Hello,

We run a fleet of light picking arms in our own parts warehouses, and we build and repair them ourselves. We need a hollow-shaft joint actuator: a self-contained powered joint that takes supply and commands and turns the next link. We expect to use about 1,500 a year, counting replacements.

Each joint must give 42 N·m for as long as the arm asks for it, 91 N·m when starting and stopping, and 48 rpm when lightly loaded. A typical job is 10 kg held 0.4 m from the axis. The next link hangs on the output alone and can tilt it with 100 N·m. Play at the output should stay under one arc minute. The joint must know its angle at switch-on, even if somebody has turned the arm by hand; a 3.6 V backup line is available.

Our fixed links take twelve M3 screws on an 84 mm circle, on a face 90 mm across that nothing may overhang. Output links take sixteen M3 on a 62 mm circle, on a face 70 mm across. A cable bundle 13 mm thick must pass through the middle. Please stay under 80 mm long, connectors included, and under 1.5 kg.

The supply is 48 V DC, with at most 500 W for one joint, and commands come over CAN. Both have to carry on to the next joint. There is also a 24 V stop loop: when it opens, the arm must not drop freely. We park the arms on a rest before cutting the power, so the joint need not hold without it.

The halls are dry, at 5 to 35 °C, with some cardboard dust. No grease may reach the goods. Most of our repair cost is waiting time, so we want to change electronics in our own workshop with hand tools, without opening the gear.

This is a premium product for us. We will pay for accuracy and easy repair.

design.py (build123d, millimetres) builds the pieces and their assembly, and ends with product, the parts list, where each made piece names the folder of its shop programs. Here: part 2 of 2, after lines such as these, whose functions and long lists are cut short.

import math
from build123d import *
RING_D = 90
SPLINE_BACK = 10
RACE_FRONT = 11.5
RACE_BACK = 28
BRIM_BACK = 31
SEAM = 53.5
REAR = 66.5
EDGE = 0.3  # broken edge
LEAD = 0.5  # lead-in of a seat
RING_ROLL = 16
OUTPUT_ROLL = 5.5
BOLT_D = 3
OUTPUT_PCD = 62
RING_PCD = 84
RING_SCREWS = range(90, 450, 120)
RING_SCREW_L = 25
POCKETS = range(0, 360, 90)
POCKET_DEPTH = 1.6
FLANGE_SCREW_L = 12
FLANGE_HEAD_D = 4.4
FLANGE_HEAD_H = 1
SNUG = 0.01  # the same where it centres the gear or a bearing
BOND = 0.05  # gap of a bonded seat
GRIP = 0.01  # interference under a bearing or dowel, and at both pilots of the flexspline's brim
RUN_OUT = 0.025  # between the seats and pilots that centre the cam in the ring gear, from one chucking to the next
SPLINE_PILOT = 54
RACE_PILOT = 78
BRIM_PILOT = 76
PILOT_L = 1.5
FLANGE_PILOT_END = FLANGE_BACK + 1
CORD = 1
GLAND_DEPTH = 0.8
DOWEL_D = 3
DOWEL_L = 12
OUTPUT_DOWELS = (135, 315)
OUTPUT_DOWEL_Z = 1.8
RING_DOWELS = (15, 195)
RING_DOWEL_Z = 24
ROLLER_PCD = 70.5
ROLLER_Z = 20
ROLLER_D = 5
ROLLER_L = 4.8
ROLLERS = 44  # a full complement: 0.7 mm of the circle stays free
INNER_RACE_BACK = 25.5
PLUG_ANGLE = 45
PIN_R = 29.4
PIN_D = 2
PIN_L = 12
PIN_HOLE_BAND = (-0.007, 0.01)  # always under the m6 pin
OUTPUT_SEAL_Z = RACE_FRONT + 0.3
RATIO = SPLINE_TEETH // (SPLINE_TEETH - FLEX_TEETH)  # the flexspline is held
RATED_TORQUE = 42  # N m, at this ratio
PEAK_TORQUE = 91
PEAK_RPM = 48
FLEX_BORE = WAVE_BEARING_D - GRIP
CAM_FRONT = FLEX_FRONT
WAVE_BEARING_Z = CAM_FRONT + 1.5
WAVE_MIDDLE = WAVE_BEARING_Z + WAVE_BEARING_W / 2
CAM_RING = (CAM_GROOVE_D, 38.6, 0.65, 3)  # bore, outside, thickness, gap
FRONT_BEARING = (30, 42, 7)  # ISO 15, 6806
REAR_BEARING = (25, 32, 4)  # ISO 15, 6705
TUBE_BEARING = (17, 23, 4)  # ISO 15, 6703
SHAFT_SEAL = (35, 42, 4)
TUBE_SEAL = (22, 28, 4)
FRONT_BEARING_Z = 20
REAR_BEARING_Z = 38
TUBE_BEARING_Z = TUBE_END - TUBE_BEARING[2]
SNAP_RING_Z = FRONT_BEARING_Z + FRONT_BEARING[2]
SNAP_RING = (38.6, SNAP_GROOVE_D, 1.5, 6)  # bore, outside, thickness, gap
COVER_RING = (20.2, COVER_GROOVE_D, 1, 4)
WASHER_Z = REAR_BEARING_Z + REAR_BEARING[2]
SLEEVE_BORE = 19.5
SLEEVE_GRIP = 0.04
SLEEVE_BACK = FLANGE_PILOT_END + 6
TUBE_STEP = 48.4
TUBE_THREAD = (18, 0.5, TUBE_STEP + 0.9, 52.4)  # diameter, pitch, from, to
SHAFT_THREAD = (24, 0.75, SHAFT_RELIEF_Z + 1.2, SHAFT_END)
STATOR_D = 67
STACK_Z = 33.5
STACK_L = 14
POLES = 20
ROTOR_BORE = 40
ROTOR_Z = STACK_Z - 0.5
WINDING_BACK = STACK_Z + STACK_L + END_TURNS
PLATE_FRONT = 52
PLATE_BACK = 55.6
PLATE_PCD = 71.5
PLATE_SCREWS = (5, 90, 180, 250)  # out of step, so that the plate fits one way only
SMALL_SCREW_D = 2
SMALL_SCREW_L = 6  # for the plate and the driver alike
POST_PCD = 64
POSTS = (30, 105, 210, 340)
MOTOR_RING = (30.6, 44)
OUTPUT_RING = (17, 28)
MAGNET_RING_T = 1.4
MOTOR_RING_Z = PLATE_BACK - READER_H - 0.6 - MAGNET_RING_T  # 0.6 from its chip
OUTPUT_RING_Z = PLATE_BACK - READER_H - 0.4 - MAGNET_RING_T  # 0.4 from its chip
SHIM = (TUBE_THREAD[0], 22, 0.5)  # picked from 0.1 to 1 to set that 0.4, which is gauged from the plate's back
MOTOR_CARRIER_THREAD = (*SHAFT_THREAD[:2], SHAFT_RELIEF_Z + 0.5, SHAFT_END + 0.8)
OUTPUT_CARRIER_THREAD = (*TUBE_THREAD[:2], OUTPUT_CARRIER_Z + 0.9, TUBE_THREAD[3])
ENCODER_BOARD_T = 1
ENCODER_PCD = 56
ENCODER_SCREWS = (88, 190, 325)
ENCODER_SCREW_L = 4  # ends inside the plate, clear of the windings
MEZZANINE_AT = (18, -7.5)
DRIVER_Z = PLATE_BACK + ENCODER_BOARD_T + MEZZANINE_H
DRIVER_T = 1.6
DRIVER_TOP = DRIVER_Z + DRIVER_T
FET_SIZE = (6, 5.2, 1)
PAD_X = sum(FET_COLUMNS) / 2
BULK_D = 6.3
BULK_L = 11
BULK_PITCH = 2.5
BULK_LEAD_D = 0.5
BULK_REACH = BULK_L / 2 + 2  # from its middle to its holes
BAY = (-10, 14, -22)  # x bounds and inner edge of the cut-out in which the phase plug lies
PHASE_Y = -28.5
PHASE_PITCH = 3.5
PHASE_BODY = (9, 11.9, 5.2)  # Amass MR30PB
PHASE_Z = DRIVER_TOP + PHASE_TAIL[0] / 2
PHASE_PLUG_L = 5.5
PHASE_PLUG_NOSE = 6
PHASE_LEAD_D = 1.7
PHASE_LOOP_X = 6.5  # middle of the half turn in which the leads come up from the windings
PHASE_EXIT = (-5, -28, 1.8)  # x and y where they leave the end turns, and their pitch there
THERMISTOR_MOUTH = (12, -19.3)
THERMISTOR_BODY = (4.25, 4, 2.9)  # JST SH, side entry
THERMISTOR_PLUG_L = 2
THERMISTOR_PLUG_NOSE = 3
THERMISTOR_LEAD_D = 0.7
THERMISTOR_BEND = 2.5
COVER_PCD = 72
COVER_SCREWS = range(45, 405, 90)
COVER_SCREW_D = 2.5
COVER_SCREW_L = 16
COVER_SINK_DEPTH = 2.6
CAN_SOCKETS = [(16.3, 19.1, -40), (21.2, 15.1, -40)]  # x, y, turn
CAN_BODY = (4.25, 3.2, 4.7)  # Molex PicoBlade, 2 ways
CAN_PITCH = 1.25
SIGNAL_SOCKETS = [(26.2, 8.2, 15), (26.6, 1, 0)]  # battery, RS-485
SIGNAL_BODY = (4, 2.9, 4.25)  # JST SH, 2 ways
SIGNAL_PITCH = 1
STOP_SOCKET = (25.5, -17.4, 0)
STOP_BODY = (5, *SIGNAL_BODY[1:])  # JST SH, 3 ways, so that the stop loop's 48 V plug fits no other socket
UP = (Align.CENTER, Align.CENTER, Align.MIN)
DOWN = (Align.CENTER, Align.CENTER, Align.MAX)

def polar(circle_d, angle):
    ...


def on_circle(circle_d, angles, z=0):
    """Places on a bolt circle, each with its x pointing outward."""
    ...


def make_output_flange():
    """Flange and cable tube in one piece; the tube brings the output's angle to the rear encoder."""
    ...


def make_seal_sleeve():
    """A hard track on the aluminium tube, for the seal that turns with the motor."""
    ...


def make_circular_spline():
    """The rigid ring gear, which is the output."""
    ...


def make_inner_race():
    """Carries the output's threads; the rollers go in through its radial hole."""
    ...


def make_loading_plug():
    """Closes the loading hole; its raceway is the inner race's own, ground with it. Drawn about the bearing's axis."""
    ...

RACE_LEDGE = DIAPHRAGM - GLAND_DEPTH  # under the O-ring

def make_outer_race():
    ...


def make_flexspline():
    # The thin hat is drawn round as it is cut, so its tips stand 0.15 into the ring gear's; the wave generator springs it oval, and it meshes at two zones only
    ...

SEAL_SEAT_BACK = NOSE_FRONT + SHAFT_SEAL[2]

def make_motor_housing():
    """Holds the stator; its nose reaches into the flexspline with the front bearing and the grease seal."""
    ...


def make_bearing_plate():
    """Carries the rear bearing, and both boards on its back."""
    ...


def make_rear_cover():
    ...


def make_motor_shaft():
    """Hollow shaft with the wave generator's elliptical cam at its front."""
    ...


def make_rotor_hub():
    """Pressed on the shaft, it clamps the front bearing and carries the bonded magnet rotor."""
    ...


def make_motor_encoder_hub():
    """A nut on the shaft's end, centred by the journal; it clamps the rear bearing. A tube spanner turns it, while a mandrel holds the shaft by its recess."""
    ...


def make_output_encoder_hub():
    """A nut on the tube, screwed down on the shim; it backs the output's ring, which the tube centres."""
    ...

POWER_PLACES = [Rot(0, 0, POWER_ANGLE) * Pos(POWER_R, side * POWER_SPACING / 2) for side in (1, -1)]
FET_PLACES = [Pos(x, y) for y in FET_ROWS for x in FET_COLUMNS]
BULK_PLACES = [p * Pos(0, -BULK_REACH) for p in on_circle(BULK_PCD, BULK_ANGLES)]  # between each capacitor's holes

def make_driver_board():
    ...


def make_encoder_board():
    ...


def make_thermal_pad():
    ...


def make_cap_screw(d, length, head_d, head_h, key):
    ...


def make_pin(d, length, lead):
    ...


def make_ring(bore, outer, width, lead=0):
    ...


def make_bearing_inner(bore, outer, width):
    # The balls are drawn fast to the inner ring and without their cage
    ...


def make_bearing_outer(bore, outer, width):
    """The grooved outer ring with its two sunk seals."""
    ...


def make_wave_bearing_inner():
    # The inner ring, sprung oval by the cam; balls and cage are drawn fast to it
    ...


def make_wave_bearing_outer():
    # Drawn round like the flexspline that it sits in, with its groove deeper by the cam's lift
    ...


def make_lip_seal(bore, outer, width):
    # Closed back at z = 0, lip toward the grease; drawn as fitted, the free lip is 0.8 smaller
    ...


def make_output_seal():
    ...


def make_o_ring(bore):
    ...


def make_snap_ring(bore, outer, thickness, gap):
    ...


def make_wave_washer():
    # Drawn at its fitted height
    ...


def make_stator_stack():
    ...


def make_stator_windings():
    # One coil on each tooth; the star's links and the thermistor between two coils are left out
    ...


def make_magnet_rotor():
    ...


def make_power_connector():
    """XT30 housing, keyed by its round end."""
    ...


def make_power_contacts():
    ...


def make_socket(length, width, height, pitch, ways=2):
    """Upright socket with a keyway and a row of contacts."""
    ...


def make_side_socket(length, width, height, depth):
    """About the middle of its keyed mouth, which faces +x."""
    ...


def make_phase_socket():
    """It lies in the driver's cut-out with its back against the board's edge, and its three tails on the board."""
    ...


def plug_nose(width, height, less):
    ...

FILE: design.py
def make_side_plug(length, width, height, depth):
    with BuildPart() as plug:
        Box(length, width - 0.2, height - 0.2, align=(Align.MIN, Align.CENTER, Align.CENTER))
        extrude(plug_nose(width, height, 0), depth, dir=(-1, 0, 0))
    return plug.part


def make_bulk_capacitor():
    """Lies along +y under a board, with its leads bent up into their holes."""
    with BuildPart() as can:
        with BuildSketch(Plane.XZ.offset(BULK_L / 2 - BULK_REACH)):
            with Locations((0, -BULK_D / 2)):
                Circle(BULK_D / 2)
        extrude(amount=-BULK_L)
        fillet(can.edges().filter_by(GeomType.CIRCLE), LEAD)
        for x in (-BULK_PITCH / 2, BULK_PITCH / 2):
            with BuildLine() as wire:
                FilletPolyline((x, 0, DRIVER_T + 0.8), (x, 0, -BULK_D / 2), (x, BULK_REACH, -BULK_D / 2), radius=0.8)
            with BuildSketch(Plane((x, 0, DRIVER_T + 0.8))):
                Circle(BULK_LEAD_D / 2)
            sweep(path=wire.line)
    return can.part


def make_block(length, width, height):
    with BuildPart() as block:
        Box(length, width, height, align=UP)
    return block.part


def make_mezzanine_header():
    with BuildPart() as header:
        Box(4.7, 3.8, 0.8, align=UP)
        Box(3.4, 2, 2.2, align=UP)
    return header.part


def make_mezzanine_socket():
    with BuildPart() as socket:
        Box(4.6, 3.6, 2.2, align=DOWN)
        with Locations((0, 0, -2.2)):
            Box(3.4, 2, 1.4, align=UP, mode=Mode.SUBTRACT)
    return socket.part


if __name__ == "__main__":
    LYING = Location((0, 0, RING_D / 2), (-90, 0, 0))
    FIXED = LYING * Rot(0, 0, 180 - RING_ROLL)
    TURNING = LYING * Rot(0, 0, -OUTPUT_ROLL)
    FLIP = Rot(180, 0, 0)
    FRONT, BACK = [0, -1, 0], [0, 1, 0]
    CENTRE = [0, 0, RING_D / 2]

    def fixed(z, x=0, y=0, turn=0):
        return FIXED * Location((x, y, z), turn)

    def turning(z):
        return TURNING * Pos(0, 0, z)

    def point(place, *xyz):
        return list((place * Pos(*xyz)).position)

    def way(place, *xyz):
        return list((place * Pos(*xyz)).position - place.position)

    roller = make_pin(ROLLER_D, ROLLER_L, EDGE)
    roller_steps = sorted(range(1 - ROLLERS // 2, ROLLERS // 2 + 1), key=abs, reverse=True)  # from the loading hole, both ways round, first in farthest
    roller_places = [TURNING * Rot(0, 0, PLUG_ANGLE + 360 * k / ROLLERS) * Pos(ROLLER_PCD / 2, 0, ROLLER_Z) * Rot(0, 45 if k % 2 else -45, 0) * Pos(0, 0, -ROLLER_L / 2)
                     for k in roller_steps]
    dowel = make_pin(DOWEL_D, DOWEL_L, EDGE)
    ring_screw = make_cap_screw(BOLT_D, RING_SCREW_L, 5.5, 3, 2.5)
    flange_screw = make_cap_screw(BOLT_D, FLANGE_SCREW_L, FLANGE_HEAD_D, FLANGE_HEAD_H, 2)
    cover_screw = make_cap_screw(COVER_SCREW_D, COVER_SCREW_L, 4.5, 2.5, 2)
    small_screw, encoder_screw = (make_cap_screw(SMALL_SCREW_D, n, 3.8, 2, 1.5) for n in (SMALL_SCREW_L, ENCODER_SCREW_L))
    spline_o_ring = make_o_ring(SPLINE_PILOT)
    power_connector, power_contacts = make_power_connector(), make_power_contacts()
    can_socket, signal_socket, fet = make_socket(*CAN_BODY, CAN_PITCH), make_socket(*SIGNAL_BODY, SIGNAL_PITCH), make_block(*FET_SIZE)
    bulk_capacitor = make_bulk_capacitor()
    phase_mouth = fixed(PHASE_Z, BAY[0] + PHASE_BODY[0], PHASE_Y)
    thermistor_z = DRIVER_TOP + THERMISTOR_BODY[2] / 2
    thermistor_mouth = fixed(thermistor_z, *THERMISTOR_MOUTH, -90)

    assembly = Compound(children=[
        FIXED * make_motor_housing(),  # Motor housing-1
        FIXED * make_outer_race(),  # Outer race-1
        FIXED * make_flexspline(),  # Flexspline-1
        FIXED * make_bearing_plate(),  # Bearing plate-1
        FIXED * make_rear_cover(),  # Rear cover-1
        TURNING * make_output_flange(),  # Output flange-1
        TURNING * make_seal_sleeve(),  # Seal sleeve-1
        TURNING * make_circular_spline(),  # Circular spline-1
        TURNING * make_inner_race(),  # Inner race-1
        TURNING * Rot(0, 0, PLUG_ANGLE) * make_loading_plug(),  # Loading plug-1
        TURNING * Rot(0, 0, PLUG_ANGLE) * Pos(PIN_R, 0, INNER_RACE_BACK - PIN_L) * make_pin(PIN_D, PIN_L, 0.2),  # Plug pin-1
        *[place * roller for place in roller_places],  # Roller
        fixed(OUTPUT_SEAL_Z) * make_output_seal(),  # Output seal-1
        *[turning(z + GLAND_DEPTH / 2) * spline_o_ring for z in (FLANGE_PILOT_END, SPLINE_BACK)],  # Spline O-ring
        fixed(RACE_LEDGE + GLAND_DEPTH / 2) * make_o_ring(RACE_PILOT - 2 * CORD),  # Race O-ring-1
        fixed(BRIM_BACK - GLAND_DEPTH / 2) * make_o_ring(BRIM_PILOT),  # Brim O-ring-1
        *[TURNING * p * dowel for p in on_circle(OUTPUT_PCD, OUTPUT_DOWELS, OUTPUT_DOWEL_Z)],  # Dowel
        *[FIXED * p * dowel for p in on_circle(RING_PCD, RING_DOWELS, RING_DOWEL_Z)],  # Dowel
        *[FIXED * p * FLIP * ring_screw for p in on_circle(RING_PCD, RING_SCREWS, RACE_FRONT)],  # Ring screw
        *[TURNING * p * FLIP * flange_screw for p in on_circle(OUTPUT_PCD, POCKETS, POCKET_DEPTH + FLANGE_HEAD_H)],  # Flange screw
        FIXED * make_motor_shaft(),  # Motor shaft-1
        fixed(WAVE_BEARING_Z) * make_wave_bearing_inner(),  # Wave bearing inner-1
        fixed(WAVE_BEARING_Z) * make_wave_bearing_outer(),  # Wave bearing outer-1
        fixed(WAVE_BEARING_Z - CAM_RING[2]) * make_snap_ring(*CAM_RING),  # Cam ring-1
        fixed(CAM_FRONT + TUBE_SEAL[2]) * FLIP * make_lip_seal(*TUBE_SEAL),  # Tube seal-1
        fixed(SEAL_SEAT_BACK) * FLIP * make_lip_seal(*SHAFT_SEAL),  # Shaft seal-1
        fixed(FRONT_BEARING_Z) * make_bearing_outer(*FRONT_BEARING),  # Front bearing outer-1
        fixed(FRONT_BEARING_Z) * make_bearing_inner(*FRONT_BEARING),  # Front bearing inner-1
        fixed(SNAP_RING_Z) * make_snap_ring(*SNAP_RING),  # Snap ring-1
        fixed(REAR_BEARING_Z) * make_bearing_outer(*REAR_BEARING),  # Rear bearing outer-1
        fixed(REAR_BEARING_Z) * make_bearing_inner(*REAR_BEARING),  # Rear bearing inner-1
        fixed(WASHER_Z) * make_wave_washer(),  # Wave washer-1
        fixed(TUBE_BEARING_Z) * make_bearing_outer(*TUBE_BEARING),  # Tube bearing outer-1
        turning(TUBE_BEARING_Z) * make_bearing_inner(*TUBE_BEARING),  # Tube bearing inner-1
        fixed(TUBE_BEARING_Z - COVER_RING[2]) * make_snap_ring(*COVER_RING),  # Cover ring-1
        fixed(STACK_Z) * make_stator_stack(),  # Stator stack-1
        fixed(STACK_Z) * make_stator_windings(),  # Stator windings-1
        fixed(ROTOR_Z) * make_magnet_rotor(),  # Magnet rotor-1
        FIXED * make_rotor_hub(),  # Rotor hub-1
        *[FIXED * p * small_screw for p in on_circle(PLATE_PCD, PLATE_SCREWS, PLATE_BACK)],  # Plate screw
        FIXED * make_motor_encoder_hub(),  # Motor encoder hub-1
        fixed(MOTOR_RING_Z) * make_ring(*MOTOR_RING, MAGNET_RING_T),  # Motor encoder ring-1
        turning(TUBE_STEP) * make_ring(*SHIM),  # Encoder shim-1
        TURNING * make_output_encoder_hub(),  # Output encoder hub-1
        turning(OUTPUT_RING_Z) * make_ring(*OUTPUT_RING, MAGNET_RING_T),  # Output encoder ring-1
        fixed(PLATE_BACK) * make_encoder_board(),  # Encoder board-1
        *[FIXED * p * encoder_screw for p in on_circle(ENCODER_PCD, ENCODER_SCREWS, PLATE_BACK + ENCODER_BOARD_T)],  # Encoder screw
        fixed(PLATE_BACK + ENCODER_BOARD_T, *MEZZANINE_AT) * make_mezzanine_header(),  # Mezzanine header-1
        fixed(DRIVER_Z, *MEZZANINE_AT) * make_mezzanine_socket(),  # Mezzanine socket-1
        fixed(DRIVER_Z) * make_driver_board(),  # Driver board-1
        *[FIXED * p * small_screw for p in on_circle(POST_PCD, POSTS, DRIVER_TOP)],  # Driver screw
        *[fixed(DRIVER_TOP) * p * fet for p in FET_PLACES],  # MOSFET
        fixed(DRIVER_TOP + FET_SIZE[2], PAD_X) * make_thermal_pad(),  # Thermal pad-1
        *[fixed(DRIVER_TOP) * p * power_connector for p in POWER_PLACES],  # Power connector
        *[fixed(DRIVER_TOP) * p * power_contacts for p in POWER_PLACES],  # Power contacts
        *[fixed(DRIVER_TOP, *at) * can_socket for at in CAN_SOCKETS],  # CAN socket
        *[fixed(DRIVER_TOP, *at) * signal_socket for at in SIGNAL_SOCKETS],  # Signal socket
        fixed(DRIVER_TOP, *STOP_SOCKET) * make_socket(*STOP_BODY, SIGNAL_PITCH, 3),  # Stop socket-1
        *[fixed(DRIVER_Z) * p * bulk_capacitor for p in BULK_PLACES],  # Bulk capacitor
        phase_mouth * make_phase_socket(),  # Phase socket-1
        phase_mouth * make_side_plug(PHASE_PLUG_L, *PHASE_BODY[1:], PHASE_PLUG_NOSE),  # Phase plug-1
        thermistor_mouth * make_side_socket(*THERMISTOR_BODY, THERMISTOR_PLUG_NOSE),  # Thermistor socket-1
        thermistor_mouth * make_side_plug(THERMISTOR_PLUG_L, *THERMISTOR_BODY[1:], THERMISTOR_PLUG_NOSE),  # Thermistor plug-1
        *[FIXED * p * cover_screw for p in on_circle(COVER_PCD, COVER_SCREWS, REAR - COVER_SINK_DEPTH)],  # Cover screw
    ])

    def copies(name, count):
        return [f"{name}-{k + 1}" for k in range(count)]

    def made(name, material, finish, **more):
        return {name: {"folder": name.lower().replace(" ", "_"), "material": material, "finish": finish, **more}}

    def bought(name, material, finish, grams, **more):
        return {"bought": name, "material": material, "finish": finish, "grams": grams, **more}

    def put(names, side=None, travel=30, **more):
        return {"put": [names] if isinstance(names, str) else names, **({"from": side, "travel": travel} if side else {}), **more}

    def thread(male, d, pitch, front, back):
        return [{"male": male, "d": d, "pitch": pitch, "from": [0, 0, front], "to": [0, 0, back]}]

    def seat(d, z, size, **more):
        return {"at": [d / 2, 0, z], "size": size, **more}

    def brim_datums(pilot_d, dowel_z):
        """The face, the pilot and a dowel hole by which housing and flexspline meet."""
        return [[*polar(RING_PCD, 45), BRIM_BACK], [pilot_d / 2, 0, BRIM_BACK - PILOT_L], [*polar(RING_PCD + DOWEL_D - GRIP, RING_DOWELS[0]), dowel_z]]

    def lead(d, stations):
        """A motor lead through places, each with its heading."""
        return {"d": d, "finish": "black plastic", "through": [["frame", point(FIXED, *at), way(FIXED, *Vector(heading).normalized())] for at, heading in stations]}

    def phase_lead(k):
        """Along the end turns, up through the plate's notch in a half turn, and into the back of its plug. The loop rolls as the plug is drawn."""
        low, foot, head = WINDING_BACK + PHASE_LEAD_D / 2, PHASE_EXIT[1] + k * PHASE_EXIT[2], PHASE_Y + k * PHASE_PITCH
        radius = (PHASE_Z - low) / 2
        loop = [((PHASE_LOOP_X + radius * math.sin(t), foot + (head - foot) * t / math.pi, low + radius * (1 - math.cos(t))),
                 (math.cos(t), (head - foot) / math.pi / radius, math.sin(t))) for t in (math.pi * j / 8 for j in range(9))]
        return lead(PHASE_LEAD_D, [((PHASE_EXIT[0], foot, low), (1, 0, 0)), *loop, ((BAY[0] + PHASE_BODY[0] + PHASE_PLUG_L, head, PHASE_Z), (-1, 0, 0))])

    def thermistor_lead(k):
        """Straight up through the same notch, and over into its plug."""
        x, back = THERMISTOR_MOUTH[0] + k / 2, THERMISTOR_MOUTH[1] - THERMISTOR_PLUG_L
        bend = [((x, back - THERMISTOR_BEND * math.cos(t), thermistor_z - THERMISTOR_BEND * (1 - math.sin(t))), (0, math.sin(t), math.cos(t)))
                for t in (math.pi * j / 6 for j in range(4))]
        return lead(THERMISTOR_LEAD_D, [((x, back - THERMISTOR_BEND, WINDING_BACK), (0, 0, 1)), *bend])

    AL, SATIN = "aluminium 6061-T6", "anodised aluminium"
    # Rated torque asks 0.8 N m of it: 42 / 81 at 70 % in the gear, and 0.06 for its seals and bearings
    MOTOR = f"frameless torque motor {STATOR_D} x {STACK_L}, bore {ROTOR_BORE}, {POLES} poles, 48 V, 0.111 N m/A, 0.93 N m continuous at 8.4 A, 2.7 peak, with thermistor"
    XT30 = "Amass XT30UPB-M power connector, 15 A, 30 A peak"
    loading_hole = TURNING * Rot(0, 0, PLUG_ANGLE)
    loading_way = [way(loading_hole, -14, 0, 0), [0, 25, 0]]

    product = {
        "name": "Hollow-shaft strain wave joint actuator 90",
        "yearly": 1500,
        "pieces": {
            **made("Output flange", AL, SATIN, threads=thread(True, *TUBE_THREAD)),
            **made("Seal sleeve", "stainless steel 420", "ground steel"),
            **made("Circular spline", "alloy steel 42CrMo4", "grey steel"),
            **made("Inner race", "bearing steel 100Cr6", "blackened steel"),
            **made("Loading plug", "bearing steel 100Cr6", "ground steel"),
            **made("Outer race", "bearing steel 100Cr6", "blackened steel"),
            **made("Flexspline", "alloy steel 42CrMo4", "bright steel"),
            **made("Motor housing", AL, SATIN),
            **made("Bearing plate", AL, "aluminium"),
            **made("Rear cover", AL, SATIN),
            **made("Motor shaft", "alloy steel 42CrMo4", "blackened steel", threads=thread(True, *SHAFT_THREAD)),
            **made("Rotor hub", "aluminium 7075-T6", "aluminium"),
            **made("Motor encoder hub", AL, "aluminium", threads=thread(False, *MOTOR_CARRIER_THREAD)),
            **made("Output encoder hub", AL, "aluminium", threads=thread(False, *OUTPUT_CARRIER_THREAD)),
            **made("Encoder board", "FR4", "black"),
            **made("Driver board", "FR4", "black"),
            **made("Thermal pad", "silicone", "light blue rubber"),
            "Roller": bought("cylindrical roller 5 x 4.8, graded", "bearing steel", "ground steel", 0.73),
            "Plug pin": {"bought": f"ISO2338 {PIN_D}x{PIN_L}"},
            "Wave bearing inner": bought("flexible ball bearing 35.5 x 49 x 7.2", "bearing steel", "ground steel", 18),
            "Wave bearing outer": bought("flexible ball bearing 35.5 x 49 x 7.2", "bearing steel", "ground steel", 10),
            "Front bearing outer": bought("ball bearing 6806-2RZ, 30 x 42 x 7, non-contact seals", "bearing steel", "ground steel", 13),
            "Front bearing inner": bought("ball bearing 6806-2RZ, 30 x 42 x 7, non-contact seals", "bearing steel", "ground steel", 12),
            "Rear bearing outer": bought("ball bearing 6705-2RZ, 25 x 32 x 4, non-contact seals", "bearing steel", "ground steel", 3.7),
            "Rear bearing inner": bought("ball bearing 6705-2RZ, 25 x 32 x 4, non-contact seals", "bearing steel", "ground steel", 3.3),
            "Tube bearing outer": bought("sealed ball bearing 6703-2RS, 17 x 23 x 4", "bearing steel", "black rubber", 2.6),
            "Tube bearing inner": bought("sealed ball bearing 6703-2RS, 17 x 23 x 4", "bearing steel", "ground steel", 1.4),
            "Snap ring": bought("bore snap ring SB 42 x 1.5, groove 43.2 x 1.6", "spring steel", "blackened spring steel", 3.3, flexible=True),
            "Cover ring": bought("bore snap ring SB 23 x 1, groove 23.7 x 1.1", "spring steel", "blackened spring steel", 0.9, flexible=True),
            "Encoder shim": bought("shim ring 18 x 22 x 0.5, from a set of 0.1 to 1", "stainless steel 304", "stainless steel", 0.5),
            "Cam ring": bought("single-turn flat-wire retaining ring for a 35 shaft, 0.65 thick, groove 34 x 0.75", "spring steel", "oiled spring steel", 1.3, flexible=True),
            "Wave washer": bought("wave spring washer for a 32 bore, 31.6 x 28.4 x 0.4, 3.0 high when free, 50 N at 1.6", "spring steel", "bright steel", 0.47, flexible=True),
            "Output seal": bought("rotary shaft seal 70 x 77 x 3.5, nbr, moulded to order", "rubber NBR", "black rubber", 4),
            "Shaft seal": bought("rotary shaft seal 35 x 42 x 4, nbr", "rubber NBR", "black rubber", 2.3),
            "Tube seal": bought("rotary shaft seal 22 x 28 x 4, nbr", "rubber NBR", "black rubber", 1.4),
            "Spline O-ring": {"bought": f"ORING {SPLINE_PILOT}x{CORD}"},
            "Race O-ring": {"bought": f"ORING {RACE_PILOT - 2 * CORD}x{CORD}"},
            "Brim O-ring": {"bought": f"ORING {BRIM_PILOT}x{CORD}"},
            "Dowel": {"bought": f"ISO2338 {DOWEL_D}x{DOWEL_L}"},
            "Ring screw": {"bought": f"ISO4762 M3x{RING_SCREW_L}", "finish": "blackened steel"},
            "Cover screw": {"bought": f"ISO4762 M2.5x{COVER_SCREW_L}", "finish": "blackened steel"},
            "Plate screw": {"bought": f"ISO4762 M2x{SMALL_SCREW_L}"},
            "Driver screw": {"bought": f"ISO4762 M2x{SMALL_SCREW_L}"},
            "Encoder screw": {"bought": f"ISO4762 M2x{ENCODER_SCREW_L}"},
            "Flange screw": bought(f"ultra-low small-head socket screw M3 x {FLANGE_SCREW_L}", "stainless steel 304", "stainless steel", 0.65,
                                   threads=thread(True, BOLT_D, 0.5, 0, -FLANGE_SCREW_L)),
            "Stator stack": bought(MOTOR, "laminated silicon steel", "steel", 103),
            "Stator windings": bought(MOTOR, "copper, potted", "copper", 66),
            "Magnet rotor": bought(MOTOR, "steel ring with neodymium magnets", "nickel", 60),
            "Motor encoder ring": bought("magnetic nonius encoder ring 30.6 x 44 x 1.4, 32 pole pairs of 2.0 pitch, absolute 17 bit", "bonded ferrite on steel", "dark brown plastic", 5.5),
            "Output encoder ring": bought("magnetic nonius encoder ring 17 x 28 x 1.4, 32 pole pairs of 1.28 pitch, absolute 17 bit", "bonded ferrite on steel", "dark brown plastic", 2.8),
            "MOSFET": bought("MOSFET BSC040N10NS5, 100 V 4 mOhm", "epoxy", "black plastic", 0.1),
            "Bulk capacitor": bought("radial electrolytic capacitor 47 uF 63 V, 125 C, 6.3 x 11", "aluminium", "black plastic", 0.5),
            "Power connector": bought(XT30, "PA6", "#f0a020 plastic", 0.4),
            "Power contacts": bought(XT30, "brass", "gold", 0.6),
            "CAN socket": bought("Molex PicoBlade 53047-0210 socket, 2 ways", "PA6", "#f2ecdc plastic", 0.1),
            "Signal socket": bought("JST SH BM02B-SRSS socket, 2 ways", "PA6", "#f2ecdc plastic", 0.1),
            "Stop socket": bought("JST SH BM03B-SRSS socket, 3 ways", "PA6", "#f2ecdc plastic", 0.1),
            "Phase socket": bought("Amass MR30PB-M socket, 3 ways, 15 A, 30 A peak", "PA6", "#f0a020 plastic", 1.6),
            "Phase plug": bought("Amass MR30-FB plug, 3 ways, 15 A, 30 A peak", "PA6", "#f0a020 plastic", 1.4),
            "Thermistor socket": bought("JST SH SM02B-SRSS socket, 2 ways", "PA6", "#f2ecdc plastic", 0.1),
            "Thermistor plug": bought("JST SHR-02V plug, 2 ways", "PA6", "white plastic", 0.05),
            "Mezzanine header": bought("Hirose DF12 header, 10 ways, 3 mm stack", "PA6", "#d8c8a0 plastic", 0.05),
            "Mezzanine socket": bought("Hirose DF12 receptacle, 10 ways, 3 mm stack", "PA6", "#d8c8a0 plastic", 0.05),
        },
        # Gear and main bearing run in about 12 g of grease, and every screw and both encoder hubs are set with removable threadlocker; neither is drawn
        "bodies": {
            "frame": ["Motor housing-1"],
            "output": ["Output flange-1", "Seal sleeve-1", "Circular spline-1", "Inner race-1", "Loading plug-1", "Plug pin-1", *copies("Roller", ROLLERS), *copies("Spline O-ring", 2),
                       *copies("Dowel", 2), *copies("Flange screw", 4), "Tube bearing inner-1", "Encoder shim-1", "Output encoder hub-1", "Output encoder ring-1"],
            "rotor": ["Motor shaft-1", "Wave bearing inner-1", "Cam ring-1", "Tube seal-1", "Front bearing inner-1", "Rear bearing inner-1", "Rotor hub-1", "Magnet rotor-1",
                      "Motor encoder hub-1", "Motor encoder ring-1"],
        },
        "joins": [
            ["Plug pin-1", "Inner race-1", "press"], ["Output seal-1", "Outer race-1", "press"],
            ["Dowel-1", "Circular spline-1", "press"], ["Dowel-2", "Circular spline-1", "press"],
            *[[dowel, part, "press"] for dowel in ("Dowel-3", "Dowel-4") for part in ("Motor housing-1", "Flexspline-1")],
            ["Flexspline-1", "Motor housing-1", "press"], ["Flexspline-1", "Outer race-1", "press"],
            ["Shaft seal-1", "Motor housing-1", "press"], ["Tube seal-1", "Motor shaft-1", "press"], ["Wave bearing inner-1", "Motor shaft-1", "press"],
            ["Front bearing inner-1", "Motor shaft-1", "press"], ["Rear bearing inner-1", "Motor shaft-1", "press"], ["Rotor hub-1", "Motor shaft-1", "press"],
            ["Wave bearing outer-1", "Flexspline-1", "press"],  # pushed into the mouth, which it springs oval and which then grips it
            ["Seal sleeve-1", "Output flange-1", "press"],
            ["Thermal pad-1", "Rear cover-1", "glue"],  # by its own adhesive face
            ["Tube bearing outer-1", "Rear cover-1", "press"], ["Snap ring-1", "Motor housing-1", "snap"], ["Cam ring-1", "Motor shaft-1", "snap"],
            ["Cover ring-1", "Rear cover-1", "snap"],
            ["Stator stack-1", "Motor housing-1", "glue"], ["Magnet rotor-1", "Rotor hub-1", "glue"],
            ["Motor encoder ring-1", "Motor encoder hub-1", "glue"], ["Output encoder ring-1", "Output encoder hub-1", "glue"],
            ["Mezzanine header-1", "Encoder board-1", "solder"],
            *[[part, "Driver board-1", "solder"] for part in (*copies("MOSFET", 6), *copies("Power contacts", 2), *copies("CAN socket", 2), *copies("Signal socket", 2), "Stop socket-1",
                                                              *copies("Bulk capacitor", 2), "Phase socket-1", "Thermistor socket-1", "Mezzanine socket-1")],
            # Plugs hold by their sprung contacts and pull out by hand
            ["Phase plug-1", "Phase socket-1", "press"], ["Thermistor plug-1", "Thermistor socket-1", "press"],
        ],

        # The cam is rigid, so every pilot between it and the ring gear is held to IT6; the seal sleeve and the plug's pin stay in by their grip alone, so their seats are held close too
        "tolerances": {
            "Motor housing": {"datums": brim_datums(BRIM_PILOT + GRIP, BRIM_BACK + PILOT_L), "features": [
                seat(BRIM_PILOT + GRIP, BRIM_BACK - PILOT_L, "js6", position=RUN_OUT), seat(FRONT_BEARING[1], SNAP_RING_Z - LEAD, "H7", position=RUN_OUT),
                seat(STATOR_D + BOND, PLATE_FRONT, "H6", position=RUN_OUT)]},
            "Flexspline": {"datums": brim_datums(BRIM_PILOT, BRIM_BACK - PILOT_L), "features": [
                seat(BRIM_PILOT, BRIM_BACK - PILOT_L, "JS6"), seat(RACE_PILOT + GRIP, RACE_BACK - LEAD, "js6", position=RUN_OUT),
                seat(FLEX_BORE, WAVE_MIDDLE, "H7", position=RUN_OUT)]},
            "Circular spline": {"features": [seat(SPLINE_PILOT - SNUG, SPLINE_BACK + PILOT_L, "js6")]},
            "Bearing plate": {"features": [seat(STATOR_D + BOND - SNUG, SEAM - LEAD, "js6"), seat(REAR_BEARING[1] + SNUG, WASHER_Z, "H7", position=RUN_OUT)]},
            "Motor shaft": {"features": [seat(REAR_BEARING[0] + GRIP, WASHER_Z, "h6")]},
            "Output flange": {"features": [seat(SLEEVE_BORE + SLEEVE_GRIP, SLEEVE_BACK - LEAD, "h6")]},
            "Inner race": {"features": [{"at": [*polar(2 * PIN_R, PLUG_ANGLE), z], "d": PIN_D - GRIP, "size": list(PIN_HOLE_BAND)} for z in (INNER_RACE_BACK - LEAD, INNER_RACE_BACK - PIN_L + LEAD)]},
            "together": [["Motor housing", "Flexspline"]],
        },
        "joints": [
            {"name": "output", "type": "hinge", "on": "frame", "moves": "output", "at": [0, ROLLER_Z, RING_D / 2], "axis": BACK},
            {"name": "rotor", "type": "hinge", "on": "frame", "moves": "rotor", "at": [0, SNAP_RING_Z, RING_D / 2], "axis": BACK},
        ],
        # The wave bearing drives the circular spline through the held flexspline's teeth
        "couples": [{"follows": "rotor", "drive": "output", "ratio": RATIO, "between": ["Wave bearing inner-1", "Circular spline-1"]}],
        "drives": [{"joint": "output", "by": ["Stator stack-1", "Magnet rotor-1"], "rated": RATED_TORQUE, "peak": PEAK_TORQUE, "speed": 6 * PEAK_RPM, "brake": False}],
        "tools": [{"on": "Output flange-1", "at": CENTRE, "payload_kg": 10}],
        # Rails: VBUS, 24 to 48 V from either XT30 (the other chains it on), 8.4 A continuous and 24 A peak in the phases;
        #   two electrolytic capacitors damp it when it is switched on, and the gate driver hangs on it by a filter of its own;
        #   the fuse, the stop contactor and the clamp for braking energy are the robot's.
        #   5 V, 1 A from VBUS by an LM5164: both encoders, the CAN transceiver. 3.3 V, 0.25 A from 5 V: controller, RS-485, lamps.
        #   11 V for the gates, inside the DRV8353S. BATTERY, 3.6 V from its socket: the turn counter and the controller's clock, while VBUS is off.
        # Motor: three half bridges of 100 V MOSFETs with a shunt each; three 18 AWG PTFE leads to the keyed MR30 plug in the driver's cut-out.
        # Thermistor: a divider on the controller's ADC; two 28 AWG leads to the keyed SH plug on the driver's back.
        # Both encoders: a nonius reader each and the output's turn counter on the encoder board, read over SPI through the mezzanine connector; no cable.
        # Stop socket: the robot's 24 to 48 V stop loop lights an optocoupler. Dark, it locks the three high sides off and tells the controller,
        #   which shorts the windings through the low sides, so that a load sinks slowly. There is no holding brake in this version.
        "cables": [*[phase_lead(k) for k in (-1, 0, 1)], *[thermistor_lead(k) for k in (-1, 1)]],
        "order": [
            put("Motor housing-1"),
            put("Brim O-ring-1", FRONT),
            put("Flexspline-1", FRONT),
            # Both dowel holes are reamed through the brim into the housing, and the pair is washed while it is still empty
            put(["Dowel-3", "Dowel-4"], FRONT, 35),
            put("Shaft seal-1", FRONT, 20),
            put(["Front bearing outer-1", "Front bearing inner-1"], BACK, 40),
            put("Snap ring-1", BACK),
            put(["Stator stack-1", "Stator windings-1"], BACK),
            put("Race O-ring-1", FRONT),
            {"group": "main bearing", "steps": [
                put("Outer race-1"),
                put("Inner race-1", FRONT, 20),
                *[put(f"Roller-{n}", path=loading_way, turn={"at": CENTRE, "axis": BACK, "angle": -360 * k / ROLLERS}) for n, k in enumerate(roller_steps[:-1], 1)],
                # For the last one the row is pushed together, which opens its free play at the hole
                put(f"Roller-{ROLLERS}", path=loading_way, aside={f"Roller-{roller_steps.index(k) + 1}": way(loading_hole, 0, k * EDGE, 0) for k in (-1, 1)}),
                put("Loading plug-1", path=loading_way),
                put("Plug pin-1", BACK, 15),
                put("Output seal-1", FRONT, 10)]},
            put("@main bearing", FRONT),
            put(copies("Ring screw", 3), FRONT, 40),
            # The wave generator goes in by the flexspline's toothed mouth, and the ring gear over the teeth once they are oval
            {"group": "wave generator", "steps": [
                put("Motor shaft-1"), put(["Wave bearing inner-1", "Wave bearing outer-1"], FRONT, 12), put("Cam ring-1", FRONT, 5), put("Tube seal-1", FRONT, 10)]},
            put("@wave generator", FRONT, 50),
            {"group": "rotor", "steps": [put("Rotor hub-1"), put("Magnet rotor-1", BACK, 20)]},
            put("@rotor", BACK),
            put(["Rear bearing outer-1", "Rear bearing inner-1"], BACK, 20),
            put("Wave washer-1", BACK, 15),
            put("Bearing plate-1", BACK, 20),
            put(copies("Plate screw", 4), BACK, 12),
            {"group": "motor encoder", "steps": [put("Motor encoder hub-1"), put("Motor encoder ring-1", BACK, 5)]},
            put("@motor encoder", BACK, 25),
            put("Spline O-ring-2", FRONT, 10),
            {"group": "ring gear", "steps": [put("Circular spline-1"), put(["Dowel-1", "Dowel-2"], FRONT, 15)]},
            put("@ring gear", FRONT, 15),
            put("Spline O-ring-1", FRONT, 5),
            {"group": "flange", "steps": [put("Output flange-1"), put("Seal sleeve-1", BACK, 65)]},
            put("@flange", FRONT, 70),
            put(copies("Flange screw", 4), FRONT, 20),
            put("Encoder shim-1", BACK, 20),
            {"group": "output encoder", "steps": [put("Output encoder hub-1"), put("Output encoder ring-1", BACK, 5)]},
            put("@output encoder", BACK, 20),
            {"group": "reader", "steps": [put("Encoder board-1"), put("Mezzanine header-1", BACK, 5)]},
            put("@reader", BACK, 15),
            put(copies("Encoder screw", 3), BACK, 15),
            {"group": "driver", "steps": [
                put("Driver board-1"),
                put([*copies("MOSFET", 6), *copies("CAN socket", 2), *copies("Signal socket", 2), "Stop socket-1", "Phase socket-1", "Thermistor socket-1"], BACK, 10),
                *[put([f"Power connector-{k}", f"Power contacts-{k}"], BACK, 10) for k in (1, 2)],
                put([*copies("Bulk capacitor", 2), "Mezzanine socket-1"], FRONT, 10)]},
            put("@driver", BACK, 15),
            put(copies("Driver screw", 4), BACK, 15),
            # Both plugs are on the stator's leads, and go in from the open rear with the driver screwed down
            put("Thermistor plug-1", path=[way(thermistor_mouth, THERMISTOR_PLUG_NOSE + 0.5, 0, 0), [0, 10, 0]]),
            put("Phase plug-1", path=[way(phase_mouth, PHASE_PLUG_NOSE + 0.5, 0, 0), [0, 10, 0]]),
            {"group": "cover", "steps": [put("Rear cover-1"), put(["Tube bearing outer-1", "Tube bearing inner-1"], FRONT, 15), put("Cover ring-1", FRONT, 10), put("Thermal pad-1", FRONT, 15)]},
            put("@cover", BACK, 25),
            put(copies("Cover screw", 4), BACK, 25),
        ],
        "show": [{"move": {"output": 90}, "seconds": 1.5}, {"move": {"output": -180}, "seconds": 2.5}, {"move": {"output": 0}, "seconds": 2}],
        # A link that bolts on from the rear takes small-head M3 screws, 4.5 across, which pass the body
        "stands": False,
        "mounted": ["Motor housing-1"],
        "part_of": "robot arm",
        "spec": {"size": [RING_D, 71.9, RING_D], "grams": 1300, "volts": 48, "watts": 500, "loads": [{"joint": "output", "newton_metres": PEAK_TORQUE}],
                 "mates": [["Output flange-1", f"PCD {OUTPUT_PCD}"], ["Outer race-1", f"PCD {RING_PCD}"]]},
    }
